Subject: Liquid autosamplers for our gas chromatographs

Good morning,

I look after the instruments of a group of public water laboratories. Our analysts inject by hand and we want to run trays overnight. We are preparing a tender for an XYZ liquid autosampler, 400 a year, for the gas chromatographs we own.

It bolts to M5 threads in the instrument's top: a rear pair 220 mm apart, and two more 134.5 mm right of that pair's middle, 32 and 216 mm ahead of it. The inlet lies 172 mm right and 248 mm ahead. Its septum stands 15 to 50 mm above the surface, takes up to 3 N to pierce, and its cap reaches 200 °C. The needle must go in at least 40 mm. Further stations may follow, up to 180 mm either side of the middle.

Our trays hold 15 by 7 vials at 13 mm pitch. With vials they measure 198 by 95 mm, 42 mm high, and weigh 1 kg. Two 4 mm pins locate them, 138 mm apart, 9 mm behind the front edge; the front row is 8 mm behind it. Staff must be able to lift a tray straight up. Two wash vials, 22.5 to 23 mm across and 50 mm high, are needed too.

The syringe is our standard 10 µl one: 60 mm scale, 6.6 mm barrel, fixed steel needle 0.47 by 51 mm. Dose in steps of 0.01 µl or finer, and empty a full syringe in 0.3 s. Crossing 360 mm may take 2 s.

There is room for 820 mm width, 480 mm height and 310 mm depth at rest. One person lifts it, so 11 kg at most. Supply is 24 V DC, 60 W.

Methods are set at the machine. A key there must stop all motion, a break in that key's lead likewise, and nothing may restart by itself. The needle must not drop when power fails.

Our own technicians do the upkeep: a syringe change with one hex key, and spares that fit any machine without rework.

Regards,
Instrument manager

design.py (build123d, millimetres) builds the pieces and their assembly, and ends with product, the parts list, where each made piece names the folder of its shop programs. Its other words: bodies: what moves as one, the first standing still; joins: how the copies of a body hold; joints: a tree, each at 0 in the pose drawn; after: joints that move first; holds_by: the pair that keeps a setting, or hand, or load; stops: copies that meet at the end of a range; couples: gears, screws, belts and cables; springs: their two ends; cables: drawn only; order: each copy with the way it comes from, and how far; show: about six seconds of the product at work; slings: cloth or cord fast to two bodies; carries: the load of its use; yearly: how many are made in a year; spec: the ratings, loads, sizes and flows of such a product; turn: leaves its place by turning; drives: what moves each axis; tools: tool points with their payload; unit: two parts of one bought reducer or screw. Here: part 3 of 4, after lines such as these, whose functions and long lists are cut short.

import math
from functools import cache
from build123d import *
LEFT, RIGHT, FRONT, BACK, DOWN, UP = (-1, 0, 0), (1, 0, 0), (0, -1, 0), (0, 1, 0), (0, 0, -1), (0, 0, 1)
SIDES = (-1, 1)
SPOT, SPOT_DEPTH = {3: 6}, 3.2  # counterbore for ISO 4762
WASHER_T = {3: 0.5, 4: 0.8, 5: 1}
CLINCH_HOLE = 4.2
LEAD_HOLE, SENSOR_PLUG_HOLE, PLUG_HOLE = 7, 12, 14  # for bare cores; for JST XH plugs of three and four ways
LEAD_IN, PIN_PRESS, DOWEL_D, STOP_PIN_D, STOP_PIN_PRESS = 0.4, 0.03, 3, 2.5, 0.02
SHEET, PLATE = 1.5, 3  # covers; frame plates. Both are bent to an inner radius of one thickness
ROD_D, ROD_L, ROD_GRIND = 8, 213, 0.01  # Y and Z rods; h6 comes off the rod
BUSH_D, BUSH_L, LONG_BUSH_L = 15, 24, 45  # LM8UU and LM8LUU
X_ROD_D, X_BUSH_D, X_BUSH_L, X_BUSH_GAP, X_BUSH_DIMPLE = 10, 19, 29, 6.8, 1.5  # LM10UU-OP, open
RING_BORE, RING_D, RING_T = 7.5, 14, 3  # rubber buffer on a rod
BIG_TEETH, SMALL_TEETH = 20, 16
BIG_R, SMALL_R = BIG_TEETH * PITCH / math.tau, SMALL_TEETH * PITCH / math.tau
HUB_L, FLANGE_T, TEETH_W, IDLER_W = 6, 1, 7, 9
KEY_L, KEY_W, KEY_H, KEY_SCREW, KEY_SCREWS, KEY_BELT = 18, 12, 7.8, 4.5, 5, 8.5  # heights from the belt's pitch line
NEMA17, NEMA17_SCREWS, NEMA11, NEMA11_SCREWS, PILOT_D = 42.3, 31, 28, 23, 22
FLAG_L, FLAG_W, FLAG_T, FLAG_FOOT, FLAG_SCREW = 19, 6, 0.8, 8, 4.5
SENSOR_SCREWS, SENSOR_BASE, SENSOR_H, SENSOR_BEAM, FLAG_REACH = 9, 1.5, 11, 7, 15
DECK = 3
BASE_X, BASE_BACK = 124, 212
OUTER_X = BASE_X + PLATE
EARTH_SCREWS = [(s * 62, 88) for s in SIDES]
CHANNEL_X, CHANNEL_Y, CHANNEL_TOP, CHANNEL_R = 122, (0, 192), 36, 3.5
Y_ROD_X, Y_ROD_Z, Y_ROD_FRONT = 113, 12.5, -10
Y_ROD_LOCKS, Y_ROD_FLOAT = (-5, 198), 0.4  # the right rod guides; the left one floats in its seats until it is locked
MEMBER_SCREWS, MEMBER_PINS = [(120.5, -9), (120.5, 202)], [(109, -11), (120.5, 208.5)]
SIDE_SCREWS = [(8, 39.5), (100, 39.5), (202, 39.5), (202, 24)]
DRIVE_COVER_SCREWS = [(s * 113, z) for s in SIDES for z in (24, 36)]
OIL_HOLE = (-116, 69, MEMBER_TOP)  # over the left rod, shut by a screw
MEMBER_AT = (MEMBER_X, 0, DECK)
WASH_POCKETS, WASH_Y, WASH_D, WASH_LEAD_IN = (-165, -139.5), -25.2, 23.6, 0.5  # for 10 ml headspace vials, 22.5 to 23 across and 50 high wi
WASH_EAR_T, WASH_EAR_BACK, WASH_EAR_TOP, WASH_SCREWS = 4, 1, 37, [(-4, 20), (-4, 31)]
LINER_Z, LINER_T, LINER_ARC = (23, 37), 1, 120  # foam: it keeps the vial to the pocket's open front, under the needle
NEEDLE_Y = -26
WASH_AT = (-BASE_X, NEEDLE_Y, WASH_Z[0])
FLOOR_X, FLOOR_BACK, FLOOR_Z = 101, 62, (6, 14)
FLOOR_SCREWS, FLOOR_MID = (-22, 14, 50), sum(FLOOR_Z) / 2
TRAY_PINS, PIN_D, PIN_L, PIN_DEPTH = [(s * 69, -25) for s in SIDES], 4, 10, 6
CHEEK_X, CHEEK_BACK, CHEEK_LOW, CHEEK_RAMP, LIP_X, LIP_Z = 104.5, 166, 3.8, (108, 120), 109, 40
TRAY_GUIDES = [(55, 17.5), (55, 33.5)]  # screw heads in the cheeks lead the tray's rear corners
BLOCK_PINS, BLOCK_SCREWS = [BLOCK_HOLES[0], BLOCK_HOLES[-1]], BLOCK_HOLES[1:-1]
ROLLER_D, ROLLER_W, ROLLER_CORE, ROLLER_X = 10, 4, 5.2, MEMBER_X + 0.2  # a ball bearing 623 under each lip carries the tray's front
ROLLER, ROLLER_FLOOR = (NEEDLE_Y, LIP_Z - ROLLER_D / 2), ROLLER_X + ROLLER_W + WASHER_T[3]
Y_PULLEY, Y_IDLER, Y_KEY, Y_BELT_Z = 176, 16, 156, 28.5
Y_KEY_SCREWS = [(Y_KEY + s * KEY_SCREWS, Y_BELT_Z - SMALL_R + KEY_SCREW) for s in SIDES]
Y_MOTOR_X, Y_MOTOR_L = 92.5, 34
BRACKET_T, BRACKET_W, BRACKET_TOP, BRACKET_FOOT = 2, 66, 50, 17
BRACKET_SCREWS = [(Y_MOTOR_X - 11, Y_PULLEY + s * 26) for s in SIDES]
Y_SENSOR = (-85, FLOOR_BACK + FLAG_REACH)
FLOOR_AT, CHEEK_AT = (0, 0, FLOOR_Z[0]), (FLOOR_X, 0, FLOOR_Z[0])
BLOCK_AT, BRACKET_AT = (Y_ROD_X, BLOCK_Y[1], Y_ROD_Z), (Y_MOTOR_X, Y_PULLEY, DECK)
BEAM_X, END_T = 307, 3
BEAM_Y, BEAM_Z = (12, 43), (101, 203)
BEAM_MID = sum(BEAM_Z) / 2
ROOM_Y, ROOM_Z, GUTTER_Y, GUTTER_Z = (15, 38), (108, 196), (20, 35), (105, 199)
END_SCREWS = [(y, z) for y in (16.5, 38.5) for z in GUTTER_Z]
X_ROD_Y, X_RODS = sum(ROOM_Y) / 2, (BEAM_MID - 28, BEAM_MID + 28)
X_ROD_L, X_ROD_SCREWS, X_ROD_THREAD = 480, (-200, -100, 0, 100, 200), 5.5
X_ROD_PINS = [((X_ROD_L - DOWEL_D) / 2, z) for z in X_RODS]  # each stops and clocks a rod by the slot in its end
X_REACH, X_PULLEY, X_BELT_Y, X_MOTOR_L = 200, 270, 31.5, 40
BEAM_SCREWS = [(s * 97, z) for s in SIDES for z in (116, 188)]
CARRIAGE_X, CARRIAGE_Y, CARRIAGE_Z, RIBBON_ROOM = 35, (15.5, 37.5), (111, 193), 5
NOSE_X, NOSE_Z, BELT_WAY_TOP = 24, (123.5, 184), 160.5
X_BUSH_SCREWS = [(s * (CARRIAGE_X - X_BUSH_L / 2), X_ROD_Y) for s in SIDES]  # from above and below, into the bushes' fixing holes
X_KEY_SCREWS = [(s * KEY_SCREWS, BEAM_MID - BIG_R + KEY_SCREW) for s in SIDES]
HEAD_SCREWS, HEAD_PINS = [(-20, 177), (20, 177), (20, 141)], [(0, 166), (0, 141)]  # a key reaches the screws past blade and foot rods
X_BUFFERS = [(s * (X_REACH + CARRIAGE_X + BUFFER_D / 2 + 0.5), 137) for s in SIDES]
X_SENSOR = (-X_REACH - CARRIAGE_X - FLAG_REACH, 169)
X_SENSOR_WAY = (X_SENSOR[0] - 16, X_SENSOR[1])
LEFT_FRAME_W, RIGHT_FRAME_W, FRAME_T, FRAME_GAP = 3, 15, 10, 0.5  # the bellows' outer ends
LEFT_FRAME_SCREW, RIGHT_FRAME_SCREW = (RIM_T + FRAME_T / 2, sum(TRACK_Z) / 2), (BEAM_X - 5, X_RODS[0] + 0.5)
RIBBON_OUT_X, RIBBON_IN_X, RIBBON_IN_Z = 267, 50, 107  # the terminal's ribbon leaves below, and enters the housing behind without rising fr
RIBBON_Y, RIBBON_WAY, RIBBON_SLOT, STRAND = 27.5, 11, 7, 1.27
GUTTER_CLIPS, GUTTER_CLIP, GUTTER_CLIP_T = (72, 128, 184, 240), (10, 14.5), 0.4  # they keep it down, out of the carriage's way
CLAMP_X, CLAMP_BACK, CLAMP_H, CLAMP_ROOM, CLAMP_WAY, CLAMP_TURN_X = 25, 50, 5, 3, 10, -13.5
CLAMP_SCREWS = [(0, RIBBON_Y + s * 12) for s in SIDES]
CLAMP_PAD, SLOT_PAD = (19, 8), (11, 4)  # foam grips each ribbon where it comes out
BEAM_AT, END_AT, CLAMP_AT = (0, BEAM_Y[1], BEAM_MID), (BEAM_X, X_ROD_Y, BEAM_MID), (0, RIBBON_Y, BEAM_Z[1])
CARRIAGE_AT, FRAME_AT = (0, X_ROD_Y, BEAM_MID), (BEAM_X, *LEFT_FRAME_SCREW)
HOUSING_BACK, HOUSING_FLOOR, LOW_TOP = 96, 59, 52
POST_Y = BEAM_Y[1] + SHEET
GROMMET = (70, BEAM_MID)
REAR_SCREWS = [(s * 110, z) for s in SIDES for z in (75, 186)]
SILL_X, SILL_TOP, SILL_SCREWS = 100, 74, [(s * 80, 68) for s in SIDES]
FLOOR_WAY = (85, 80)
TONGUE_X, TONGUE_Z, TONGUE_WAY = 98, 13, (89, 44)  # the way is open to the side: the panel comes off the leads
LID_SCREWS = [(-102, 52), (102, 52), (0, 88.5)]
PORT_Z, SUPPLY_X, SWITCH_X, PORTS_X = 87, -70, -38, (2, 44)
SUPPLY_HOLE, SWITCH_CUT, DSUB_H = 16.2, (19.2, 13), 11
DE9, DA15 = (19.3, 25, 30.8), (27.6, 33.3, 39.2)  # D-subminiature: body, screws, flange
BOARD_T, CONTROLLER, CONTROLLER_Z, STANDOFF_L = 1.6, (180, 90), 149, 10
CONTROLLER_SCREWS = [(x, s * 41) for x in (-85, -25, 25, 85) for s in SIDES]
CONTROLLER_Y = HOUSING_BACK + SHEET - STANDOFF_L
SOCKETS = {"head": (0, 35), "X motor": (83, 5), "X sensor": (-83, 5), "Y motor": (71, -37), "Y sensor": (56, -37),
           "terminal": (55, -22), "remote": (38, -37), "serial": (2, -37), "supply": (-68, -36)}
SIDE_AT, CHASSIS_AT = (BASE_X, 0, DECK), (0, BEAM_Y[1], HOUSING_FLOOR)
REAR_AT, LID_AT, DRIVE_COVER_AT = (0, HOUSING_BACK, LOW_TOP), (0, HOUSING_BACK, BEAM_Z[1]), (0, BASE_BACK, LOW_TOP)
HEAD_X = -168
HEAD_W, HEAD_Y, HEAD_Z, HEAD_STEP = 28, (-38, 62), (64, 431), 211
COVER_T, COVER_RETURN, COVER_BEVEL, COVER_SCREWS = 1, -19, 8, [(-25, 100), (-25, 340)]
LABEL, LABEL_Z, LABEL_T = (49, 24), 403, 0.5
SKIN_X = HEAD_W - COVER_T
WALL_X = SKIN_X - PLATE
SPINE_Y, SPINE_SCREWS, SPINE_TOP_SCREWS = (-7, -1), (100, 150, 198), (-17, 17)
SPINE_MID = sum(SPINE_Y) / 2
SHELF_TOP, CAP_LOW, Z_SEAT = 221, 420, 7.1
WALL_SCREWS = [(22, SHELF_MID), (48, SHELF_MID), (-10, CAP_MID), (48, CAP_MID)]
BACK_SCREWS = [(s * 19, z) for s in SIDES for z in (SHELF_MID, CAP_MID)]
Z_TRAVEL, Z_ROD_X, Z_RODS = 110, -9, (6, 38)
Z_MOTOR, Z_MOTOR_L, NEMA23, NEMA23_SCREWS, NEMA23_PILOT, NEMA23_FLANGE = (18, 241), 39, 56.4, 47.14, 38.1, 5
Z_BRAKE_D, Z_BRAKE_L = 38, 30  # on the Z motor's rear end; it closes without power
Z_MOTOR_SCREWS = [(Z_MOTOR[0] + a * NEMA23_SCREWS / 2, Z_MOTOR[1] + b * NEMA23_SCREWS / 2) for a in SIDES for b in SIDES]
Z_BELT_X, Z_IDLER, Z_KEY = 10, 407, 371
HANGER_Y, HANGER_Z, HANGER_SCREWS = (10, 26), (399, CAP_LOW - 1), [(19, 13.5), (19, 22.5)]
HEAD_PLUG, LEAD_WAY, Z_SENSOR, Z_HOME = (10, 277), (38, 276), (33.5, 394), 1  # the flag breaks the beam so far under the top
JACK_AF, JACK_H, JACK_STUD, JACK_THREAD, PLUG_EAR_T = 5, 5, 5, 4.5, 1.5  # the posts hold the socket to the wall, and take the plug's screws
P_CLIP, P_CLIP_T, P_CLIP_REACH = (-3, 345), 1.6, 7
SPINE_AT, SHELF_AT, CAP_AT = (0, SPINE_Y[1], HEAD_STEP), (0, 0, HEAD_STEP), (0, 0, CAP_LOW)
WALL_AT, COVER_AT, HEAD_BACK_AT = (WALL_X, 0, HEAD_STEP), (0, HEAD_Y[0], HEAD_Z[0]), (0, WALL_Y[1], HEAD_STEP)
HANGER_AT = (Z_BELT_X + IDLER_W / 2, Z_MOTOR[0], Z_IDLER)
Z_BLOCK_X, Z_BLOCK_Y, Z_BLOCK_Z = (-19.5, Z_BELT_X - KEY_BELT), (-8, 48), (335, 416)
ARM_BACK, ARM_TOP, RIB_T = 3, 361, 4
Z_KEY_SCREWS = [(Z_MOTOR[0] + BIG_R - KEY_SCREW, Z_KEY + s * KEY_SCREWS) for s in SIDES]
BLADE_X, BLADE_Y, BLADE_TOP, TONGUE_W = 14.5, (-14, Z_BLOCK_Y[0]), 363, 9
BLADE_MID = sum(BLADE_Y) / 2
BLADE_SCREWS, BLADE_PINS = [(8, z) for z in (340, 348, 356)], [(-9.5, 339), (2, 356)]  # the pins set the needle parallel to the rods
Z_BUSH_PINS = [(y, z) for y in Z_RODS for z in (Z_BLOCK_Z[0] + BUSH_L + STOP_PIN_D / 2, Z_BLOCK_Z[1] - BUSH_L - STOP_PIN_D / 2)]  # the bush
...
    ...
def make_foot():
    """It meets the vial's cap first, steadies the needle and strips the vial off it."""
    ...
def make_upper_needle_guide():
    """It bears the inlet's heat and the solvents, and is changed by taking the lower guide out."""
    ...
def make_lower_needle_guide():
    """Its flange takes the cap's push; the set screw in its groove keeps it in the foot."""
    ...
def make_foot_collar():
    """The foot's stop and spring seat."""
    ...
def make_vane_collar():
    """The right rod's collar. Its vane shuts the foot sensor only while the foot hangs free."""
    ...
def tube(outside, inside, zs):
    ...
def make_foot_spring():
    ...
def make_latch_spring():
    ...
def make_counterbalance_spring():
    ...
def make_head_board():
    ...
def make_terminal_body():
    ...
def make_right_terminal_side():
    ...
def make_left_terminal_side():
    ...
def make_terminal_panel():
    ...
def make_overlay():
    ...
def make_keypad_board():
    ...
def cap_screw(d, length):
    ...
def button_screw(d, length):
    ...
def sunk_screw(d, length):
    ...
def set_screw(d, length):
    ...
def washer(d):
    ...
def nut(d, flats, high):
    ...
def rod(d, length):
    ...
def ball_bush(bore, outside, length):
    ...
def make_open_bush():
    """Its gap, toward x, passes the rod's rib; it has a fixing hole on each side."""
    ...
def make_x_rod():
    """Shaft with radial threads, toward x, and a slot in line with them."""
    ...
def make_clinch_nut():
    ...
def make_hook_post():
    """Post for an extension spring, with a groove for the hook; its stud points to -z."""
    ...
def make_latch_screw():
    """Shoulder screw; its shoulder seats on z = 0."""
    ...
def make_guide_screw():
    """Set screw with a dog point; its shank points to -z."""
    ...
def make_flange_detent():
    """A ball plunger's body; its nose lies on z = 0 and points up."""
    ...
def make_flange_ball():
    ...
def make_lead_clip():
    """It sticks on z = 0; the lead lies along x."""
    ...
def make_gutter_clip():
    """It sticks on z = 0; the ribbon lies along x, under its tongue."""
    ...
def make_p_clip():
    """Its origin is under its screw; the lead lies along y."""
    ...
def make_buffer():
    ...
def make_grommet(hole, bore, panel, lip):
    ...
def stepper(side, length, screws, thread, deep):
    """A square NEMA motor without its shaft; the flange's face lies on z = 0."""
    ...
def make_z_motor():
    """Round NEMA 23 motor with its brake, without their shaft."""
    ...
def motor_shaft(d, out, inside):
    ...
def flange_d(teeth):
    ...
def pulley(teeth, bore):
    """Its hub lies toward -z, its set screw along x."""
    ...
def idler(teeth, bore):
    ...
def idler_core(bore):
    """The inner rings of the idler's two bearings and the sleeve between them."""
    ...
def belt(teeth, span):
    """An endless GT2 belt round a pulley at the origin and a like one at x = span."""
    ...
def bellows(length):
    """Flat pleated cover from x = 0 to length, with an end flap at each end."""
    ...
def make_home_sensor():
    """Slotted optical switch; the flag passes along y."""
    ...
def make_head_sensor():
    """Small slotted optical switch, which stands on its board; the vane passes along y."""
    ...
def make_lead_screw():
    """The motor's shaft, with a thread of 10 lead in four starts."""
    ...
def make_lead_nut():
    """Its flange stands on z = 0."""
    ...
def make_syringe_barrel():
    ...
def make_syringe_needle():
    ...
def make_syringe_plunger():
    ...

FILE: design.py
def patch(length, width, thickness):
    """A cut of self-adhesive tape; it sticks on z = 0."""
    with BuildPart() as part:
        slab(about(length / 2), about(width / 2), (0, thickness))
    return part.part


def make_latch_pad():
    with BuildPart() as part:
        round_bar(LATCH_PAD_D, (0, LATCH_PAD_T))
    return part.part


def make_vial_liner():
    """Its upper edge is pared to a lead-in."""
    r, high = WASH_D / 2, size(LINER_Z)
    with BuildPart() as liner:
        with BuildSketch(Plane.XZ.rotated((0, 0, 90 - LINER_ARC / 2))):
            Polygon((r - LINER_T, 0), (r, 0), (r, high), (r - 0.1, high), (r - LINER_T, high - 3), align=None)
        revolve(axis=Axis.Z, revolution_arc=LINER_ARC)
    return liner.part


def make_ring_terminal():
    with BuildPart() as ring:
        round_bar(7, (0, 1))
        slab((0, 9), about(2), (0, 1))
        with Locations(at((13, 0, 2.45), RIGHT)):
            Cylinder(2.45, 10.5)
        holes(RIGHT, [(18.25, 0, 2.45)], 4, 5)
        round_bar(3.2, (0, 1), Mode.SUBTRACT)
    return ring.part


def d_shell(width, high):
    with BuildSketch() as shape:
        Trapezoid(width, high, 80)
        fillet(shape.vertices(), 2.2)
    return shape.sketch


@cache
def d_socket(body, screws, flange):
    """D-subminiature socket; its flange lies on z = 0."""
    with BuildPart() as socket:
        with BuildSketch():
            RectangleRounded(flange, 12.5, 1)
        extrude(amount=1)
        extrude(d_shell(body - 2.4, 7.9), amount=7)
        extrude(d_shell(body, DSUB_H - 0.3), amount=-5)
        holes(DOWN, on_z(0, pair(screws / 2, (0, 0))), 3.1, 1)
    return socket.part


def make_head_plug():
    """DA-15 plug, pressed on the ribbon; its socket's flange lies at z = 0, and its ears on the jack posts."""
    with BuildPart() as plug:
        extrude(d_shell(DA15[0] - 1.2, 9).moved(plan(0.3)), amount=JACK_H - 0.3)
        with BuildSketch(plan(JACK_H)):
            RectangleRounded(DA15[2], 12.5, 1)
        extrude(amount=PLUG_EAR_T)
        slab(about(13), about(6.25), (JACK_H, 15))
        slab(about(14), about(4), (15, 20))
        extrude(d_shell(DA15[0] - 2.3, 8), amount=6.1, mode=Mode.SUBTRACT)
        holes(DOWN, on_z(JACK_H, pair(DA15[1] / 2, (0, 0))), 3.1, PLUG_EAR_T)
    return plug.part


def make_jack_post():
    """Its stud points to -z."""
    with BuildPart() as post:
        with BuildSketch():
            RegularPolygon(JACK_AF / 2, 6, major_radius=False)
        extrude(amount=JACK_H)
        round_bar(3, (-JACK_STUD, 0))
        holes(UP, [(0, 0, JACK_H)], 3, JACK_THREAD)
    return post.part


def make_coupling():
    """A latched pair of 10-way ribbon connectors."""
    with BuildPart() as coupling:
        slab(about(8), about(11), about(7))
        slab((-4, 8), about(9), (7, 9.5))
        for s in SIDES:
            slab((-20, -8), (s * 8, s * 11), (-7, -3))
    return coupling.part


def make_supply_socket():
    """GX16 panel socket; the panel's inner face lies on z = 0."""
    with BuildPart() as socket:
        round_bar(16, (-7.5, 11.5))
        round_bar(19, (-2.5, 0))
        round_bar(13.2, (2, 11.5), Mode.SUBTRACT)
        with Locations((0, 0, -1.5)), PolarLocations(3.8, 4, 45):
            Cylinder(0.75, 21)
    return socket.part


def make_power_switch():
    with BuildPart() as switch:
        slab(about(10.5), about(7.5), (0, 2))
        slab(about(SWITCH_CUT[0] / 2 - 0.1), about(SWITCH_CUT[1] / 2 - 0.1), (-12.5, 0))
        slab(about(SWITCH_CUT[0] / 2 + 0.4), about(2), (-SHEET - 2, -SHEET))  # barbs
        with Locations(Location((0, 0, 1.5), (0, 10, 0))):
            Box(15, 10, 4.5)
        for x in (0, 7):
            slab(about(0.4, x), about(2.4), (-20, -12.5))
    return switch.part


def make_display_board():
    """16 x 2 character module; its board's front lies on z = 0."""
    with BuildPart() as board:
        slab(about(40), about(18), (-BOARD_T, 0))
        slab(about(21), about(3), (-BOARD_T - 2, 0))
        holes(UP, [(x, y - DISPLAY_Y, 0) for x, y in DISPLAY_SCREWS], 2.7, BOARD_T)
    return board.part


def make_display_glass():
    with BuildPart() as glass:
        slab(about(35), about(12), (0, 7.6))
    return glass.part


def make_display_header():
    """What lies between the two boards; its pins' soldered ends aren't drawn."""
    with BuildPart() as header:
        slab(about(HEADER_PINS * HEADER_PITCH / 2), about(1.25), (0, 2.5))
        with Locations((0, 0, DISPLAY_GAP / 2)), GridLocations(HEADER_PITCH, 1, HEADER_PINS, 1):
            Box(0.64, 0.64, DISPLAY_GAP)
    return header.part


@cache
def make_key(lamp):
    """Tactile switch with a long stem and a square cap; it stands on its board."""
    with BuildPart() as key:
        slab(about(3), about(3), (0, 3.6))
        round_bar(3.5, (0, KEY_HIGH - KEY_T))
        round_bar(6, (KEY_HIGH - 2 * KEY_T, KEY_HIGH - KEY_T))
        with BuildSketch(plan(KEY_HIGH - KEY_T)):
            RectangleRounded(KEY_SIZE, KEY_SIZE, KEY_R)
        extrude(amount=KEY_T)
        chamfer(key.edges().group_by(Axis.Z)[-1], 0.5)
        if lamp:
            holes(UP, [(*LAMP_AT, KEY_HIGH)], LAMP_D + 0.2, KEY_T)
    return key.part


def make_key_lamp():
    """LED on a spacer, which leaves the cap its stroke; it stands on its board."""
    with BuildPart() as lamp:
        round_bar(LAMP_D + 1, (0, KEY_HIGH - KEY_T - 0.5))
        round_bar(LAMP_D, (0, KEY_HIGH))
        fillet(lamp.edges().group_by(Axis.Z)[-1], 1)
    return lamp.part


# ---------------------------------------------------------------- places

HEAD = Pos(HEAD_X, 0, 0)
X_BELT = at((X_PULLEY, X_BELT_Y, BEAM_MID), FRONT, LEFT)
Y_BELT = at((Y_ROD_X, Y_PULLEY, Y_BELT_Z), RIGHT, FRONT)
Z_BELT = HEAD * at((Z_BELT_X, *Z_MOTOR), LEFT, UP)
X_SPAN, Y_SPAN, Z_SPAN = 2 * X_PULLEY, Y_PULLEY - Y_IDLER, Z_IDLER - Z_MOTOR[1]
X_MOTOR = at((X_PULLEY, BEAM_Y[1], BEAM_MID), FRONT, LEFT)
Y_MOTOR = at((Y_MOTOR_X, Y_PULLEY, Y_BELT_Z), RIGHT, FRONT)
Z_MOTOR_PLACE = HEAD * at((SKIN_X, *Z_MOTOR), LEFT, UP)
P_MOTOR = HEAD * at(BRIDGE_AT, DOWN, RIGHT)
SYRINGE = HEAD * Pos(0, NEEDLE_Y, BARREL_Z[0])
CONTROLLER_PLACE = at((0, CONTROLLER_Y, CONTROLLER_Z), FRONT, RIGHT)
HEAD_BOARD_PLACE = HEAD * at((0, BLADE_Y[0] - HEAD_BOARD_GAP, HEAD_BOARD_Z), FRONT, RIGHT)
DETENT = HEAD * at((0, DETENT_Y, BARREL_Z[1] + FLANGE_H + DETENT_OUT), DOWN)
KEYPAD_PLACE = TERMINAL * Pos(0, 0, KEYPAD_Z - BOARD_T)
DISPLAY_PLACE = TERMINAL * Pos(0, DISPLAY_Y, KEYPAD_Z + DISPLAY_GAP + BOARD_T)
REAR_Y = HOUSING_BACK + SHEET


def each(piece, face, points, frame=Pos(), across=None):
    """Copies that stand on the face that looks that way."""
    return [frame * at(p, face, across) * piece for p in points]


def both_sides(piece, x, points, frame=Pos(), way=1):
    return [copy for s in SIDES for copy in each(piece, (s * way, 0, 0), on_x(s * x, points), frame)]


def on_flat(place, d):
    """A pulley's set screw, 4 long, on the flat of its shaft."""
    return place * at((d / 2 - 0.5 + 4, 0, -(TEETH_W + HUB_L) / 2), RIGHT)


if __name__ == "__main__":
    rod8, ring = rod(ROD_D - ROD_GRIND, ROD_L), tube(RING_D, RING_BORE, (0, RING_T))
    bush8, bush10 = ball_bush(ROD_D, BUSH_D, BUSH_L), make_open_bush()
    belt_key, flag, sensor, clinch = make_belt_key(), make_flag(), make_home_sensor(), make_clinch_nut()
    ring_terminal, thin = make_ring_terminal(), THIN_ROD_D - ROD_GRIND
    hook_post = make_hook_post()
    clamp_pad, slot_pad = patch(*CLAMP_PAD, (CLAMP_ROOM - STRAND) / 2), patch(*SLOT_PAD, (RIBBON_SLOT - STRAND) / 2)
    assembly = Compound(children=[
        make_mounting_plate(),  # Mounting plate-1
        Pos(twin(MEMBER_AT)) * make_left_member(),  # Left member-1
        Pos(MEMBER_AT) * make_right_member(),  # Right member-1
        *each(sunk_screw(4, 12), DOWN, [(s * x, y, 0) for s in SIDES for x, y in MEMBER_SCREWS]),  # Member screw
        *each(rod(DOWEL_D, 8), UP, on_z(0.2, MEMBER_PINS)),  # Member pin
        at(OIL_HOLE) * button_screw(3, 6),  # Oil hole screw-1
        *each(rod8, BACK, [(s * Y_ROD_X, Y_ROD_FRONT, Y_ROD_Z) for s in SIDES]),  # Guide rod
        *each(ring, BACK, [(s * Y_ROD_X, y, Y_ROD_Z) for s in SIDES for y in (CHANNEL_Y[0], CHANNEL_Y[1] - RING_T)]),  # Buffer ring

        *each(set_screw(4, 5), DOWN, [(s * Y_ROD_X, y, Y_ROD_Z - ROD_D / 2 - 5) for s in SIDES for y in Y_ROD_LOCKS]),  # Rod lock
        *both_sides(rod(DOWEL_D, 12), ROLLER_X, [ROLLER]),  # Roller pin
        *both_sides(washer(3), ROLLER_X + ROLLER_W, [ROLLER]),  # Roller washer
        *both_sides(tube(ROLLER_CORE, DOWEL_D, (0, ROLLER_W)), ROLLER_X, [ROLLER]),  # Roller core
        *both_sides(tube(ROLLER_D, ROLLER_CORE + 0.2, (0, ROLLER_W)), ROLLER_X, [ROLLER]),  # Roller
        Pos(WASH_AT) * make_wash_holder(),  # Wash holder-1
        *each(make_vial_liner(), UP, [(x, WASH_Y, LINER_Z[0]) for x in WASH_POCKETS], across=RIGHT),  # Vial liner
        *each(button_screw(3, 14), LEFT, on_x(-OUTER_X - WASH_EAR_T, WASH_SCREWS)),  # Wash holder screw
        *[at((x, y, DECK), UP, (-x, 0, 0)) * ring_terminal for x, y in EARTH_SCREWS],  # Earth terminal
        *each(button_screw(3, 4), UP, on_z(DECK + 1, EARTH_SCREWS)),  # Earth screw

        Pos(FLOOR_AT) * make_tray_floor(),  # Tray floor-1
        *each(rod(PIN_D, PIN_L), UP, on_z(FLOOR_Z[1] - PIN_DEPTH, TRAY_PINS)),  # Tray pin
        Pos(twin(CHEEK_AT)) * make_left_cheek(),  # Left cheek-1
        Pos(CHEEK_AT) * make_right_cheek(),  # Right cheek-1
        *both_sides(sunk_screw(3, 10), CHEEK_X, [(y, FLOOR_MID) for y in FLOOR_SCREWS]),  # Floor screw
        *both_sides(button_screw(3, 4), FLOOR_X, TRAY_GUIDES, way=-1),  # Tray guide screw
        Pos(twin(BLOCK_AT)) * make_left_bush_block(),  # Left bush block-1
        Pos(BLOCK_AT) * make_right_bush_block(),  # Right bush block-1
        *each(ball_bush(ROD_D, BUSH_D, LONG_BUSH_L), FRONT, [twin(BLOCK_AT), BLOCK_AT]),  # Y bush
        *both_sides(button_screw(3, 8), FLOOR_X, BLOCK_SCREWS, way=-1),  # Block screw
        *both_sides(rod(DOWEL_D, 8), FLOOR_X, BLOCK_PINS),  # Block pin
        at((CHEEK_X, Y_KEY, Y_BELT_Z - SMALL_R), RIGHT, BACK) * belt_key,  # Belt key-1
        *each(button_screw(3, 12), LEFT, on_x(FLOOR_X, Y_KEY_SCREWS)),  # Y key screw
        Pos(BRACKET_AT) * make_motor_bracket(),  # Motor bracket-1
        *each(washer(3), UP, on_z(DECK + BRACKET_T, BRACKET_SCREWS)),  # Bracket washer
        *each(button_screw(3, 5), UP, on_z(DECK + BRACKET_T + WASHER_T[3], BRACKET_SCREWS)),  # Bracket screw
        Y_MOTOR * stepper(NEMA17, Y_MOTOR_L, NEMA17_SCREWS, 3, 4.5),  # Y motor-1
        Y_MOTOR * motor_shaft(5, 24, Y_MOTOR_L),  # Y motor shaft-1
        *each(button_screw(3, 6), RIGHT, on_x(Y_MOTOR_X + BRACKET_T, Y_MOTOR_SCREWS)),  # Y motor screw
        Y_BELT * pulley(SMALL_TEETH, 5),  # Y pulley-1
        on_flat(Y_BELT, 5) * set_screw(3, 4),  # Pulley screw-1
        Y_BELT * belt(SMALL_TEETH, Y_SPAN),  # Y belt-1
        Y_BELT * Pos(Y_SPAN, 0, 0) * idler(SMALL_TEETH, 3),  # Y idler-1
        Y_BELT * Pos(Y_SPAN, 0, 0) * idler_core(3),  # Y idler core-1
        at((Y_ROD_X - IDLER_W / 2, Y_IDLER, Y_BELT_Z), LEFT) * button_screw(3, 14),  # Y idler screw-1
        at((*Y_SENSOR, DECK), UP, RIGHT) * sensor,  # Home sensor-1
        *each(button_screw(2.5, 4), UP, on_z(DECK + SENSOR_BASE, Y_SENSOR_SCREWS)),  # Sensor screw
        at(Y_FLAG_SCREW, BACK, RIGHT) * flag,  # Flag-1
        at(Y_FLAG_SCREW, BACK) * Pos(0, 0, FLAG_T) * button_screw(2.5, 5),  # Flag screw-1

        Pos(twin(SIDE_AT)) * make_left_side_plate(),  # Left side plate-1
        Pos(SIDE_AT) * make_right_side_plate(),  # Right side plate-1
        *both_sides(button_screw(3, 10), OUTER_X, SIDE_SCREWS),  # Side plate screw
        *both_sides(make_grommet(PLUG_HOLE, 10, PLATE, 1), OUTER_X, [GROMMET]),  # Side grommet
        Pos(CHASSIS_AT) * make_chassis(),  # Chassis-1
        *each(clinch, DOWN, on_z(BEAM_Z[1] - SHEET, LID_SCREWS)),  # Clinch nut
        *each(clinch, FRONT, on_y(HOUSING_BACK - SHEET, SILL_SCREWS)),  # Clinch nut
        at((*FLOOR_WAY, HOUSING_FLOOR), DOWN) * make_grommet(PLUG_HOLE, 10, SHEET, 2),  # Grommet-1
        at((TONGUE_WAY[0], REAR_Y, TONGUE_WAY[1]), BACK) * make_grommet(PLUG_HOLE, 10, SHEET, 2),  # Grommet-2
        Pos(REAR_AT) * make_rear_panel(),  # Rear panel-1
        *each(button_screw(3, 6), BACK, on_y(REAR_Y, REAR_SCREWS + SILL_SCREWS)),  # Rear panel screw
        *each(tube(CLINCH_HOLE, 3, (0, STANDOFF_L)), FRONT, on_y(REAR_Y, STANDOFFS)),  # Controller standoff
        CONTROLLER_PLACE * make_controller_board(),  # Controller board-1
        *each(button_screw(3, 8), UP, on_z(BOARD_T, CONTROLLER_SCREWS), CONTROLLER_PLACE),  # Controller screw
        at((SUPPLY_X, HOUSING_BACK, PORT_Z), BACK) * make_supply_socket(),  # Supply socket-1
        at((SUPPLY_X, REAR_Y, PORT_Z), BACK) * nut(16, 18, 2),  # Supply socket nut-1
        at((SWITCH_X, REAR_Y, PORT_Z), BACK, RIGHT) * make_power_switch(),  # Power switch-1
        *each(d_socket(*DE9), BACK, [(x, REAR_Y, PORT_Z) for x in PORTS_X], across=RIGHT),  # Signal socket
        *each(button_screw(3, 6), BACK, on_y(REAR_Y + 1, PORT_SCREWS)),  # Signal socket screw
        *each(nut(3, 5.5, 2.4), FRONT, on_y(HOUSING_BACK, PORT_SCREWS), across=RIGHT),  # Signal socket nut
        Pos(LID_AT) * make_lid(),  # Lid-1
        *each(button_screw(3, 6), UP, on_z(BEAM_Z[1] + SHEET, LID_SCREWS)),  # Lid screw
        Pos(DRIVE_COVER_AT) * make_drive_cover(),  # Drive cover-1
        *each(button_screw(3, 6), BACK, on_y(BASE_BACK + SHEET, DRIVE_COVER_SCREWS)),  # Drive cover screw

        Pos(BEAM_AT) * make_beam(),  # Beam-1
        *each(washer(4), BACK, on_y(POST_Y + PLATE, BEAM_SCREWS)),  # Beam washer
        *each(cap_screw(4, 10), BACK, on_y(POST_Y + PLATE + WASHER_T[4], BEAM_SCREWS)),  # Beam screw
        Pos(twin(END_AT)) * make_left_end_plate(),  # Left end plate-1
        Pos(END_AT) * make_right_end_plate(),  # Right end plate-1
        *both_sides(sunk_screw(3, 10), BEAM_X + END_T, END_SCREWS),  # End plate screw
        *each(make_x_rod(), RIGHT, [(-X_ROD_L / 2, X_ROD_Y, z) for z in X_RODS], across=BACK),  # X rod
        *each(cap_screw(3, 12), BACK, [(x, BEAM_Y[1] - SPOT_DEPTH, z) for z in X_RODS for x in X_ROD_SCREWS]),  # X rod screw
        *each(rod(DOWEL_D, 20), FRONT, on_y(BEAM_Y[1], X_ROD_PINS)),  # X rod pin
        *each(make_buffer(), FRONT, on_y(ROOM_Y[1], X_BUFFERS)),  # X buffer
        X_MOTOR * stepper(NEMA17, X_MOTOR_L, NEMA17_SCREWS, 3, 4.5),  # X motor-1
        X_MOTOR * motor_shaft(5, 24, X_MOTOR_L),  # X motor shaft-1
        *each(cap_screw(3, 8), FRONT, on_y(ROOM_Y[1], X_MOTOR_SCREWS)),  # X motor screw
        X_BELT * Rot(180, 0, 0) * pulley(BIG_TEETH, 5),  # X pulley-1
        on_flat(X_BELT * Rot(180, 0, 0), 5) * set_screw(3, 4),  # Pulley screw-2
        X_BELT * belt(BIG_TEETH, X_SPAN),  # X belt-1
        X_BELT * Pos(X_SPAN, 0, 0) * idler(BIG_TEETH, 5),  # Idler-1
        X_BELT * Pos(X_SPAN, 0, 0) * idler_core(5),  # Idler core-1
        *each(washer(5), FRONT, [(-X_PULLEY, y, BEAM_MID) for y in (ROOM_Y[1] - WASHER_T[5], ROOM_Y[1], BEAM_Y[1] + WASHER_T[5])]),  # X idler washer
        at((-X_PULLEY, X_BELT_Y - IDLER_W / 2, BEAM_MID), FRONT) * button_screw(5, 25),  # X idler screw-1
        at((-X_PULLEY, BEAM_Y[1] + WASHER_T[5], BEAM_MID), BACK) * nut(5, 8, 4.7),  # X idler nut-1
        at((X_SENSOR[0], ROOM_Y[1], X_SENSOR[1]), FRONT, UP) * sensor,  # Home sensor-2
        *each(button_screw(2.5, 6), FRONT, on_y(ROOM_Y[1] - SENSOR_BASE, X_SENSOR_SCREWS)),  # X sensor screw
        *each(make_grommet(SENSOR_PLUG_HOLE, 8, BEAM_Y[1] - ROOM_Y[1], 0.6), BACK, on_y(BEAM_Y[1], [X_SENSOR_WAY])),  # Beam grommet
        Pos(LEFT_FRAME_W - BEAM_X, 0, BEAM_MID) * bellows(BEAM_X - LEFT_FRAME_W + HEAD_X - NOSE_X),  # Left bellows-1
        Pos(HEAD_X + NOSE_X, 0, BEAM_MID) * bellows(BEAM_X - FRAME_GAP - RIGHT_FRAME_W - HEAD_X - NOSE_X),  # Right bellows-1
        Pos(twin(FRAME_AT)) * make_left_bellows_frame(),  # Left bellows frame-1
        at((-BEAM_X - END_T, *LEFT_FRAME_SCREW), LEFT) * sunk_screw(3, 6),  # Left frame screw-1
        Pos(FRAME_AT) * make_right_bellows_frame(),  # Right bellows frame-1
        *each(set_screw(4, 25), FRONT, on_y(X_ROD_Y + X_ROD_D / 2 - 25, [RIGHT_FRAME_SCREW])),  # Right frame screw
        Pos(CLAMP_AT) * make_ribbon_clamp(),  # Ribbon clamp-1
        at((CLAMP_X - 5, RIBBON_Y, BEAM_Z[1]), UP, BACK) * clamp_pad,  # Clamp pad-1
        at((CLAMP_X - 5, RIBBON_Y, BEAM_Z[1] + CLAMP_ROOM), DOWN, BACK) * clamp_pad,  # Clamp pad-2
        *[at((RIBBON_OUT_X + s * RIBBON_SLOT / 2, sum(GUTTER_Y) / 2, BEAM_Z[0] + 2), (-s, 0, 0), BACK) * slot_pad for s in SIDES],  # Slot pad
        *[at((RIBBON_IN_X, BEAM_Y[1] - SLOT_PAD[1] / 2, RIBBON_IN_Z + s * RIBBON_SLOT / 2), (0, 0, -s), RIGHT) * slot_pad for s in SIDES],  # Slot pad
        *each(make_gutter_clip(), UP, [(x, RIBBON_Y, GUTTER_Z[0]) for x in GUTTER_CLIPS], across=RIGHT),  # Gutter clip
        *each(button_screw(2.5, 10), UP, on_z(BEAM_Z[1] + CLAMP_H, CLAMP_SCREWS)),  # Ribbon clamp screw

        HEAD * Pos(CARRIAGE_AT) * make_x_carriage(),  # X carriage-1
        *[HEAD * at((s * CARRIAGE_X, X_ROD_Y, z), (-s, 0, 0), BACK) * bush10 for s in SIDES for z in X_RODS],  # X bush
        *[copy for face, z in zip((DOWN, UP), CARRIAGE_Z) for copy in each(set_screw(3, 5), face, on_z(z, X_BUSH_SCREWS), HEAD)],  # X bush screw
        HEAD * at((0, X_BELT_Y - KEY_BELT, BEAM_MID - BIG_R), BACK, LEFT) * belt_key,  # Belt key-2
        *each(cap_screw(3, 16), FRONT, on_y(SPINE_Y[1] + 16, X_KEY_SCREWS), HEAD),  # X key screw
        HEAD * at(X_FLAG_SCREW, LEFT, UP) * flag,  # Flag-2
        HEAD * at(X_FLAG_SCREW, LEFT) * Pos(0, 0, FLAG_T) * button_screw(2.5, 5),  # Flag screw-2
        *each(rod(DOWEL_D, 10), BACK, on_y(SPINE_Y[1] - 5, HEAD_PINS), HEAD),  # Head pin
        HEAD * Pos(SPINE_AT) * make_head_spine(),  # Head spine-1
        *each(sunk_screw(3, 14), FRONT, on_y(SPINE_Y[0], HEAD_SCREWS), HEAD),  # Head screw
        HEAD * Pos(SHELF_AT) * make_head_shelf(),  # Head shelf-1
        *each(cap_screw(3, 16), UP, [(x, SPINE_MID, SHELF_TOP) for x in SPINE_TOP_SCREWS], HEAD),  # Shelf screw
        HEAD * Pos(CAP_AT) * make_head_cap(),  # Head cap-1
        HEAD * Pos(twin(WALL_AT)) * make_left_head_wall(),  # Left head wall-1
        HEAD * Pos(WALL_AT) * make_right_head_wall(),  # Right head wall-1
        *both_sides(sunk_screw(3, 8), SKIN_X, WALL_SCREWS, HEAD),  # Wall screw
        *both_sides(button_screw(2.5, 8), SKIN_X, [(SPINE_MID, z) for z in SPINE_SCREWS], HEAD),  # Spine screw
        HEAD * Pos(HEAD_BACK_AT) * make_head_back(),  # Head back-1
        *each(button_screw(3, 6), BACK, on_y(HEAD_Y[1], BACK_SCREWS), HEAD),  # Head back screw
        HEAD * Pos(COVER_AT) * make_head_cover(),  # Head cover-1
        *both_sides(button_screw(3, 4), HEAD_W, COVER_SCREWS, HEAD),  # Head cover screw
        HEAD * at((0, HEAD_Y[0], LABEL_Z), FRONT, RIGHT) * make_label(),  # Label-1
        *each(rod8, UP, [(Z_ROD_X, y, SHELF_TOP - Z_SEAT) for y in Z_RODS], HEAD),  # Guide rod
        *each(ring, UP, [(Z_ROD_X, y, z) for y in Z_RODS for z in (SHELF_TOP, CAP_LOW - RING_T)], HEAD),  # Buffer ring
        Z_MOTOR_PLACE * make_z_motor(),  # Z motor-1
        Z_MOTOR_PLACE * motor_shaft(6.35, 21, Z_MOTOR_L + Z_BRAKE_L),  # Z motor shaft-1
        *each(button_screw(4, 8), RIGHT, on_x(SKIN_X + NEMA23_FLANGE, Z_MOTOR_SCREWS), HEAD),  # Z motor screw
        Z_BELT * pulley(BIG_TEETH, 6.35),  # Z pulley-1
        on_flat(Z_BELT, 6.35) * set_screw(3, 4),  # Pulley screw-3
        Z_BELT * belt(BIG_TEETH, Z_SPAN),  # Z belt-1
        Z_BELT * Pos(Z_SPAN, 0, 0) * idler(BIG_TEETH, 5),  # Idler-2
        Z_BELT * Pos(Z_SPAN, 0, 0) * idler_core(5),  # Idler core-2
        HEAD * at((Z_BELT_X - IDLER_W / 2, Z_MOTOR[0], Z_IDLER), LEFT) * button_screw(5, 16),  # Z idler screw-1
        HEAD * Pos(HANGER_AT) * make_idler_hanger(),  # Idler hanger-1
        *each(cap_screw(3, 14), UP, on_z(HEAD_Z[1] - 3, HANGER_SCREWS), HEAD),  # Hanger screw
        HEAD * at((WALL_X, *Z_SENSOR), LEFT, BACK) * sensor,  # Home sensor-3
        *each(button_screw(2.5, 4), LEFT, on_x(WALL_X - SENSOR_BASE, Z_SENSOR_SCREWS), HEAD),  # Sensor screw
        HEAD * at((SKIN_X, *LEAD_WAY), RIGHT) * make_grommet(LEAD_HOLE, 4, PLATE, 0.6),  # Head grommet-1
        HEAD * at((SKIN_X, *HEAD_PLUG), RIGHT, BACK) * d_socket(*DA15),  # Head socket-1
        HEAD * at((SKIN_X + 1, *HEAD_PLUG), RIGHT, BACK) * make_head_plug(),  # Head plug-1
        *each(make_jack_post(), RIGHT, on_x(SKIN_X + 1, PLUG_SCREWS), HEAD, UP),  # Jack post
        *each(cap_screw(3, 5), RIGHT, on_x(SKIN_X + 1 + JACK_H + PLUG_EAR_T, PLUG_SCREWS), HEAD),  # Head plug screw
        HEAD * at((WALL_X, *P_CLIP), LEFT, BACK) * make_p_clip(),  # Sensor lead clip-1
        HEAD * at((SKIN_X, *P_CLIP), RIGHT) * button_screw(3, 8),  # Clip screw-1
        HEAD * at((WALL_X - P_CLIP_T, *P_CLIP), LEFT, UP) * nut(3, 5.5, 2.4),  # Clip nut-1
        HEAD * Pos(FLEX_CLAMP_AT) * make_flex_clamp(),  # Flex clamp-1
        *each(button_screw(2.5, 5), LEFT, on_x(WALL_X - FLEX_CLAMP_T, FLEX_CLAMP_SCREWS), HEAD),  # Flex screw
        HEAD * at((WALL_X, BLADE_MID, SPRING_Z[1]), LEFT, BACK) * hook_post,  # Spring post-1
        HEAD * at((SKIN_X, BLADE_MID, SPRING_Z[1]), RIGHT, BACK) * nut(3, 5.5, 2.4),  # Spring post nut-1
        HEAD * Pos(SPRING_X, BLADE_MID, SPRING_Z[0] + SPRING_D / 2) * make_counterbalance_spring(),  # Counterbalance spring-1

        HEAD * Pos(Z_BLOCK_AT) * make_z_block(),  # Z block-1
        *each(bush8, UP, [(Z_ROD_X, y, z) for y in Z_RODS for z in (Z_BLOCK_Z[0], Z_BLOCK_Z[1] - BUSH_L)], HEAD),  # Z bush
        *each(rod(STOP_PIN_D, 6), RIGHT, on_x(Z_BLOCK_X[0], Z_BUSH_PINS), HEAD),  # Z bush pin
        HEAD * Pos(FLEX_GUIDE_AT) * make_flex_guide(),  # Flex guide-1
        *each(button_screw(2.5, 5), LEFT, on_x(Z_BLOCK_X[0] - SHEET, FLEX_GUIDE_SCREWS), HEAD),  # Flex guide screw
        HEAD * at((Z_BLOCK_X[1], Z_MOTOR[0] + BIG_R, Z_KEY), RIGHT, UP) * belt_key,  # Belt key-3
        *each(cap_screw(3, 16), LEFT, on_x(Z_BLOCK_X[0] + 13, Z_KEY_SCREWS), HEAD),  # Z key screw
        HEAD * at(Z_FLAG_SCREW, RIGHT, BACK) * flag,  # Flag-3
        HEAD * at(Z_FLAG_SCREW, RIGHT) * Pos(0, 0, FLAG_T) * button_screw(2.5, 5),  # Flag screw-3
        HEAD * Pos(BLADE_AT) * make_blade(),  # Blade-1
        *each(cap_screw(3, 16), BACK, on_y(ARM_BACK, BLADE_SCREWS), HEAD),  # Blade screw
        *each(rod(DOWEL_D, 10), BACK, on_y(BLADE_Y[0] + 0.5, BLADE_PINS), HEAD),  # Blade pin
        HEAD * at((BLADE_X, BLADE_MID, SPRING_Z[0]), RIGHT, UP) * hook_post,  # Spring anchor-1
        *each(make_lead_clip(), LEFT, [(-BLADE_X, BLADE_MID, z) for z in LEAD_CLIPS], HEAD, UP),  # Lead clip
        HEAD * Pos(GUIDE_AT) * make_barrel_guide(),  # Barrel guide-1
        HEAD * Pos(HOLDER_AT) * make_flange_holder(),  # Flange holder-1
        *each(sunk_screw(3, 14), BACK, on_y(BLADE_Y[1], BAR_SCREWS), HEAD),  # Holder screw
        HEAD * at((REST_SCREW[0], BLADE_Y[0], REST_SCREW[1]), FRONT) * washer(4),  # Barrel rest washer-1
        HEAD * at((REST_SCREW[0], BLADE_Y[0] - WASHER_T[4], REST_SCREW[1]), FRONT) * nut(4, 7, 3.2),  # Barrel rest nut-1
        HEAD * at((REST_SCREW[0], NEEDLE_Y + BARREL_D / 2 + 4, REST_SCREW[1]), FRONT) * cap_screw(4, 10),  # Barrel rest screw-1
        DETENT * make_flange_detent(),  # Flange detent-1
        DETENT * Pos(0, 0, DETENT_OUT - DETENT_STROKE) * make_flange_ball(),  # Flange ball-1
        *each(rod(STOP_PIN_D, 10), FRONT, on_y(BLADE_Y[1], [LATCH_STOP]), HEAD),  # Latch pin
        HEAD * at((LATCH[0], BLADE_Y[0], LATCH[1]), FRONT, RIGHT) * make_latch_washer(),  # Latch washer-1
        HEAD * Pos(LATCH_AT) * make_latch(),  # Latch-1
        HEAD * at((-0.5, NEEDLE_Y - BARREL_D / 2 - LATCH_GAP, LATCH[1]), BACK) * make_latch_pad(),  # Latch pad-1
        HEAD * at((LATCH[0], LATCH_SEAT_Y, LATCH[1]), FRONT) * make_latch_spring(),  # Latch spring-1
        HEAD * at((LATCH[0], BLADE_Y[0], LATCH[1]), FRONT) * make_latch_screw(),  # Latch screw-1
        HEAD * Pos(BRIDGE_AT) * make_bridge(),  # Bridge-1
        *each(sunk_screw(3, 10), BACK, on_y(BLADE_Y[1], BRIDGE_SCREWS), HEAD),  # Bridge screw
        P_MOTOR * stepper(NEMA11, P_MOTOR_L, NEMA11_SCREWS, 2.5, 3),  # P motor-1
        P_MOTOR * make_lead_screw(),  # Lead screw-1
        *each(cap_screw(2.5, 14), DOWN, on_z(BRIDGE_Z[0], P_MOTOR_SCREWS[:2]), HEAD),  # P motor long screw
        *each(cap_screw(2.5, 6), DOWN, on_z(BRIDGE_LIP, P_MOTOR_SCREWS[2:]), HEAD),  # P motor short screw
        *each(rod(thin, BRIDGE_Z[0] - HOLDER_Z[1] + 2 * (P_SEAT - LEAD_IN)), UP, on_z(HOLDER_Z[1] - P_SEAT + LEAD_IN, P_RODS), HEAD),  # Plunger rod
        HEAD * Pos(SLIDER_AT) * make_plunger_slider(),  # Plunger slider-1

        *each(tube(SLEEVE_D, SLEEVE_BORE, (NUT_Z[1] + P_TRAVEL, BRIDGE_Z[0])), UP, on_z(0, P_RODS), HEAD),  # Plunger buffer
        HEAD * Pos(BUTTON_CLAMP_AT) * make_button_clamp(),  # Button clamp-1
        *each(rod(STOP_PIN_D, 6), FRONT, on_y(LAP_Y[1], [LAP_PIN]), HEAD),  # Button clamp pin
        *each(button_screw(2.5, 10), BACK, on_y(LAP_Y[1], [LAP_SCREW]), HEAD),  # Button clamp screw
        HEAD * Pos(0, P_SCREW_Y, NUT_Z[1]) * make_lead_nut(),  # Lead nut-1
        *each(button_screw(2.5, 8), UP, on_z(NUT_Z[1] + NUT_FLANGE[1], NUT_SCREWS), HEAD),  # Lead nut screw
        HEAD * at((0, NEEDLE_Y - BUTTON_D / 2 - 6, BUTTON_MID), FRONT) * set_screw(4, 6),  # Slider screw-1
        SYRINGE * make_syringe_barrel(),  # Syringe barrel-1
        SYRINGE * make_syringe_needle(),  # Syringe needle-1
        SYRINGE * make_syringe_plunger(),  # Syringe plunger-1
        HEAD_BOARD_PLACE * make_head_board(),  # Head board-1
        *each(make_head_sensor(), UP, on_z(BOARD_T, HEAD_SENSORS.values()), HEAD_BOARD_PLACE, RIGHT),  # Head sensor
        *each(tube(5, 2.7, (0, HEAD_BOARD_GAP)), FRONT, on_y(BLADE_Y[0], BOARD_POSTS), HEAD),  # Head board spacer
        *each(button_screw(2.5, 8), UP, on_z(BOARD_T, HEAD_BOARD_SCREWS), HEAD_BOARD_PLACE),  # Head board screw
        HEAD * Pos(FOOT_AT) * make_foot(),  # Foot-1
        HEAD * Pos(0, NEEDLE_Y, FOOT_Z[0] + LOWER_FLOOR) * make_upper_needle_guide(),  # Upper needle guide-1
        HEAD * Pos(FOOT_AT) * make_lower_needle_guide(),  # Lower needle guide-1
        HEAD * at((0, NEEDLE_Y - GUIDE_GROOVE[0] / 2 - GUIDE_SCREW_L, FOOT_Z[0] + GUIDE_SCREW_Z), FRONT) * make_guide_screw(),  # Guide screw-1
        *each(rod(thin, FOOT_ROD_L), UP, on_z(FOOT_Z[0], FOOT_RODS), HEAD),  # Foot rod
        *each(set_screw(2.5, 6), BACK, [(x, y + thin / 2 + 6, FOOT_SCREW_Z) for x, y in FOOT_RODS], HEAD),  # Foot screw
        HEAD * Pos(*FOOT_RODS[0], HOLDER_Z[1]) * make_foot_collar(),  # Foot collar-1
        HEAD * Pos(*FOOT_RODS[1], HOLDER_Z[1]) * make_vane_collar(),  # Vane collar-1
        *each(set_screw(2.5, 3), FRONT, [(x, y - thin / 2 - 3, HOLDER_Z[1] + COLLAR_H / 2) for x, y in FOOT_RODS], HEAD),  # Collar screw
        *each(make_foot_spring(), UP, on_z(FOOT_SPRING_Z[0], FOOT_RODS), HEAD),  # Foot spring

        TERMINAL * make_terminal_body(),  # Terminal body-1
        *[TERMINAL * at((TERMINAL_WAY[0], 2 - TERMINAL_H, TERMINAL_WAY[1] + s * RIBBON_SLOT / 2), (0, 0, -s), RIGHT) * slot_pad for s in SIDES],  # Slot pad
        TERMINAL * Pos(-TERMINAL_X, 0, 0) * make_left_terminal_side(),  # Left terminal side-1
        TERMINAL * Pos(TERMINAL_X, 0, 0) * make_right_terminal_side(),  # Right terminal side-1
        *both_sides(sunk_screw(3, 10), TERMINAL_X + PLATE, TERMINAL_SCREWS, TERMINAL),  # Terminal screw
        *each(button_screw(3, 6), RIGHT, on_x(-TERMINAL_X, TERMINAL_MOUNT), TERMINAL),  # Terminal mount screw
        TERMINAL * Pos(0, 0, PANEL_Z) * make_terminal_panel(),  # Terminal panel-1
        TERMINAL * Pos(0, 0, PANEL_Z) * make_overlay(),  # Overlay-1
        *each(tube(CLINCH_HOLE, 3, (0, PANEL_POST_L)), DOWN, on_z(PANEL_Z, KEYPAD_SCREWS), TERMINAL),  # Panel standoff
        DISPLAY_PLACE * make_display_board(),  # Display board-1
        DISPLAY_PLACE * make_display_glass(),  # Display glass-1
        KEYPAD_PLACE * make_keypad_board(),  # Keypad board-1
        *each(button_screw(3, 6), DOWN, on_z(0, KEYPAD_SCREWS), KEYPAD_PLACE),  # Panel screw
        KEYPAD_PLACE * Pos(*DISPLAY_HEADER, BOARD_T) * make_display_header(),  # Display header-1
        *each(tube(5, 2.7, (0, DISPLAY_GAP)), UP, on_z(BOARD_T, DISPLAY_SCREWS), KEYPAD_PLACE),  # Display spacer
        *each(button_screw(2.5, 10), UP, on_z(2 * BOARD_T + DISPLAY_GAP, DISPLAY_SCREWS), KEYPAD_PLACE),  # Display screw
        *each(nut(2.5, 5, 2), DOWN, on_z(0, DISPLAY_SCREWS), KEYPAD_PLACE, RIGHT),  # Display nut
        *each(make_key(True), UP, on_z(BOARD_T, KEYS[:4]), KEYPAD_PLACE, RIGHT),  # Function key
        *each(make_key_lamp(), UP, on_z(BOARD_T, LAMPS), KEYPAD_PLACE),  # Key lamp
        *each(make_key(False), UP, on_z(BOARD_T, KEYS[4:]), KEYPAD_PLACE, RIGHT),  # Arrow key
        COUPLING * make_coupling(),  # Ribbon coupling-1
    ])


# ---------------------------------------------------------------- product

ALUMINIUM, EXTRUSION, SHEET_METAL, ACETAL = "aluminium 6061-T6", "aluminium 6063-T6", "aluminium 5052-H32", "acetal (POM)"
BRIGHT, BLACK, BLACK_PLASTIC = "aluminium", "black paint", "black plastic"
TERMINAL_OUT = tuple((TERMINAL * Pos(0, 0, 1)).position - TERMINAL.position)
TERMINAL_IN, TERMINAL_DOWN = tuple(-Vector(TERMINAL_OUT)), tuple((TERMINAL * Pos(0, -1, 0)).position - TERMINAL.position)


def named(text):
    """Copies by name: 'Post, Pin-2, Screw-1..3' is Post-1, Pin-2 and Screw-1 to Screw-3."""
    found = []
    for item in text.split(", "):
        name, _, numbers = item.partition("-")
        first, _, last = (numbers or "1").partition("..")
        found += [f"{name}-{k}" for k in range(int(first), int(last or first) + 1)]
    return found


def made(material, finish, names):
    return {n: {"folder": n.lower().replace(" ", "_"), "material": material, "finish": finish} for n in names.split(", ")}


def bought(what, names, finish=None, grams=None, **more):
    entry = {"bought": what, "finish": finish, "grams": grams, **more}
    return {n: {k: v for k, v in entry.items() if v is not None} for n in names.split(", ")}


def screws(what, names):
    return bought(what, names, "stainless steel")


def thread(d, start, end, male=False, pitch=None):
    return {"male": male, "d": d, "pitch": pitch or {2.5: 0.45, 3: 0.5, 4: 0.7}[d], "from": start, "to": end}


def flange_threads(pitch, d, depth):
    return [thread(d, (x, y, 0), (x, y, -depth)) for x, y in square(pitch, (0, 0))]


def hub_thread(teeth, bore):
    z = -(TEETH_W + HUB_L) / 2
    return [thread(3, (bore / 2, 0, z), (flange_d(teeth) / 2, 0, z))]


def join(kind, names, to):
    return [[copy, named(to)[0], kind] for copy in named(names)]


def put(names, way=None, travel=30):
    step = {"put": [names] if names[0] == "@" else named(names)}
    return {**step, "from": way, "travel": travel} if way else step


def group(name, *steps):
    return {"group": name, "steps": list(steps)}


def point(place, *xyz):
    return tuple((place * Pos(*xyz)).position)


def cable(d, finish, *legs):
    """legs: a body, then its points, as often as needed."""
    through = []
    for leg in legs:
        if isinstance(leg, str):
            body = leg
        else:
            through.append([body, leg])
    return {"d": d, "finish": finish, "through": through}


def ribbon(finishes, *legs, strand=STRAND):
    """Strands side by side; a point comes with the way across the ribbon."""
    offsets = [(k - (len(finishes) - 1) / 2) * strand for k in range(len(finishes))]
    return [cable(strand, finish, *[leg if isinstance(leg, str) else tuple(Vector(leg[0]) + Vector(leg[1]) * off) for leg in legs])
            for finish, off in zip(finishes, offsets)]


def in_head(x, y, z):
    return (HEAD_X + x, y, z)


def tongue_way(aside, y, above):
    return (TONGUE_WAY[0] + aside, y, TONGUE_WAY[1] + above)


def floor_way(aside, y, z):
    return (FLOOR_WAY[0] + aside, y, z)


def socket(name, height=5, aside=0):
    return point(CONTROLLER_PLACE, SOCKETS[name][0] + aside, SOCKETS[name][1], BOARD_T + height)


def head_socket(name, height=1.5):
    return point(HEAD_BOARD_PLACE, *HEAD_SOCKETS[name], BOARD_T + height)


def flex_arch(angle):
    """A point of the head flex's arch, from its leg on the right wall over to that on the flex guide."""
    r, turn = (FLEX_RIGHT - FLEX_LEFT) / 2, math.radians(angle)
    return in_head(FLEX_LEFT + r + r * math.cos(turn), FLEX_Y, FLEX_ARCH_Z + r * math.sin(turn))


X_MOTOR_NAME = "NEMA stepper motor 17, 42 x 40, D shaft 5, 0.42 N m, 1 A"
Y_MOTOR_NAME = "NEMA stepper motor 17, 42 x 34, D shaft 5, 0.26 N m, 0.8 A"
Z_MOTOR_NAME = "round NEMA stepper motor 23, 56 x 39, D shaft 6.35, 0.55 N m, 1 A, with power-off brake 38 x 30, 0.2 N m, 24 V"
P_MOTOR_NAME = "lead screw stepper motor 11 x 32, screw 5 of lead 10, flanged nut, 0.06 N m, 0.67 A"
BIG_IDLER_NAME, SMALL_IDLER_NAME = "idler pulley GT2, 20 teeth, on ball bearings, bore 5", "idler pulley GT2, 16 teeth, on ball bearings, bore 3"
SYRINGE_NAME, DISPLAY_NAME = "microlitre syringe 10 ul, fixed needle 0.47 x 51", "character LCD module 1602, 16 x 2, 80 x 36, 5 V"
KEY_NAME, SUPPLY_NAME = "key switch 6 x 6, tactile, through-hole, long stem, cap 17 x 17", "round panel socket M16, 4 pins, 125 V, 5 A"
DETENT_NAME, HOOK_POST_NAME = "ball plunger M4 x 9, slot, steel, 4 to 9 N", "grooved post for extension springs 5 x 8, stud M3 x 6"
RUBBER = dict(material="rubber", flexible=True)
BLACK_LEAD, GREY_LEAD, PALE_LEAD = "black rubber", "#9a9484 plastic", "#c9c8a8 plastic"
SYRINGE_PIVOT, SYRINGE_TIP = (0, NEEDLE_Y - 7, BARREL_Z[0] - NEEDLE_L), 8
SYRINGE_OUT = (0, -math.sin(math.radians(SYRINGE_TIP)), math.cos(math.radians(SYRINGE_TIP)))
INLET_X = 172  # the chromatograph's inlet lies right of the base; over tray and wash vials Z stops sooner
SAGGING = (0, 0.99, -0.15)
GREY_RIBBON = [GREY_LEAD] * 9 + ["#a5432e plastic"]
UNDER_CLAMP, GUTTER_MID, GUTTER_RUN = BEAM_Z[1] + CLAMP_ROOM / 2, sum(GUTTER_Y) / 2, GUTTER_Z[0] + GUTTER_CLIP_T + STRAND / 2
FLEX_LEFT, FLEX_RIGHT, FLEX_RUN = Z_BLOCK_X[0] + FLEX_GRIP / 2, WALL_X - FLEX_GRIP / 2, Z_BLOCK_X[0] - FLEX_STRAND / 2
FOLD, OTHER_FOLD, GUTTER_FOLD = (0, 0.9, 0.9), (0, -0.9, 0.9), (-1, -1, 0)  # across a flat cable where it is folded
LOOP_Z = TERMINAL_WAY[1] - LOOP_R
SERVICE_LOOP = [(KEYPAD_SOCKET[1] + 4, TERMINAL_WAY[1] + 1), *[(y, LOOP_Z + LOOP_R) for y in (-20, 5, 25)],
                *[(LOOP_TOP + LOOP_R * math.sin(k * math.pi / 4), LOOP_Z + LOOP_R * math.cos(k * math.pi / 4)) for k in range(5)],
                *[(y, LOOP_Z - LOOP_R) for y in (25, 0, -25)], (-35, LOOP_Z - 3), (-42, TERMINAL_WAY[1] - 1.5)]
CLIPPED_X, CLIPPED_Y = -BLADE_X - LEAD_CLIP[2] / 2, P_CLIP[0] + P_CLIP_REACH

product = {
    "name": "XYZ liquid autosampler for a gas chromatograph",
    "yearly": 400,
    "pieces": {
        **made("mild steel S235", BLACK, "Mounting plate"),
        **made(ALUMINIUM, BRIGHT, "Left member, Right member, Wash holder, Tray floor, Left cheek, Right cheek, Left bush block, Right bush block, "
               "Belt key, Left end plate, Right end plate, X carriage, Ribbon clamp, Head spine, Head shelf, Head cap, Idler hanger, Z block, "
               "Bridge, Foot, Foot collar, Vane collar"),
        **made(ALUMINIUM, "black", "Blade, Latch, Button clamp, Left bellows frame, Right bellows frame"),
        **made(EXTRUSION, BRIGHT, "Beam, Terminal body"),
        **made(SHEET_METAL, BRIGHT, "Left side plate, Right side plate, Motor bracket, Lid, Left head wall, Right head wall, "
               "Head back, Left terminal side, Right terminal side, Terminal panel, Flex guide"),
        **made(SHEET_METAL, BLACK, "Chassis, Rear panel, Drive cover"),
        **made("stainless steel 304", "stainless steel", "Head cover, Flag, Foot spring"),
        **made("spring steel", "blackened steel", "Counterbalance spring, Latch spring"),
        **made("stainless steel 303", "stainless steel", "Lower needle guide"),
        **made(ACETAL, "#ece6d2 plastic", "Barrel guide, Flange holder"),
        **made(ACETAL, BLACK_PLASTIC, "Plunger slider, Latch washer, Flex clamp"),
        **made("PTFE", BLACK_PLASTIC, "Upper needle guide"),
        **made("PET", "#e6dfc4 plastic", "Overlay"),
        **made("PET", "#12a5b0 plastic", "Label"),
        **made("FR4", "green", "Controller board, Keypad board"),
        **made("FR4", "black", "Head board"),

        **bought(X_MOTOR_NAME, "X motor", BLACK, 270, threads=flange_threads(NEMA17_SCREWS, 3, 4.5)),
        **bought(X_MOTOR_NAME, "X motor shaft", "steel", 9),
        **bought(Y_MOTOR_NAME, "Y motor", BLACK, 212, threads=flange_threads(NEMA17_SCREWS, 3, 4.5)),
        **bought(Y_MOTOR_NAME, "Y motor shaft", "steel", 8),
        **bought(Z_MOTOR_NAME, "Z motor", BLACK, 690),
        **bought(Z_MOTOR_NAME, "Z motor shaft", "steel", 21),
        **bought(P_MOTOR_NAME, "P motor", BLACK, 105, threads=flange_threads(NEMA11_SCREWS, 2.5, 3)),
        **bought(P_MOTOR_NAME, "Lead screw", "stainless steel", 17),
        **bought(P_MOTOR_NAME, "Lead nut", BLACK_PLASTIC, 0.8, material=ACETAL),
        **bought("short-hub pulley GT2, 20 teeth, bore 5", "X pulley", BRIGHT, 5, threads=hub_thread(BIG_TEETH, 5)),
        **bought("short-hub pulley GT2, 16 teeth, bore 5", "Y pulley", BRIGHT, 3, threads=hub_thread(SMALL_TEETH, 5)),
        **bought("short-hub pulley GT2, 20 teeth, bore 6.35", "Z pulley", BRIGHT, 5, threads=hub_thread(BIG_TEETH, 6.35)),
        **bought(BIG_IDLER_NAME, "Idler", BRIGHT, 3),
        **bought(BIG_IDLER_NAME, "Idler core", "steel"),
        **bought(SMALL_IDLER_NAME, "Y idler", BRIGHT, 2),
        **bought(SMALL_IDLER_NAME, "Y idler core", "steel"),
        **bought("timing belt GT2, 6 wide, endless, 1120 long", "X belt", "black rubber", 9, **RUBBER),
        **bought("timing belt GT2, 6 wide, endless, 352 long", "Y belt", "black rubber", 3, **RUBBER),
        **bought("timing belt GT2, 6 wide, endless, 372 long", "Z belt", "black rubber", 3, **RUBBER),
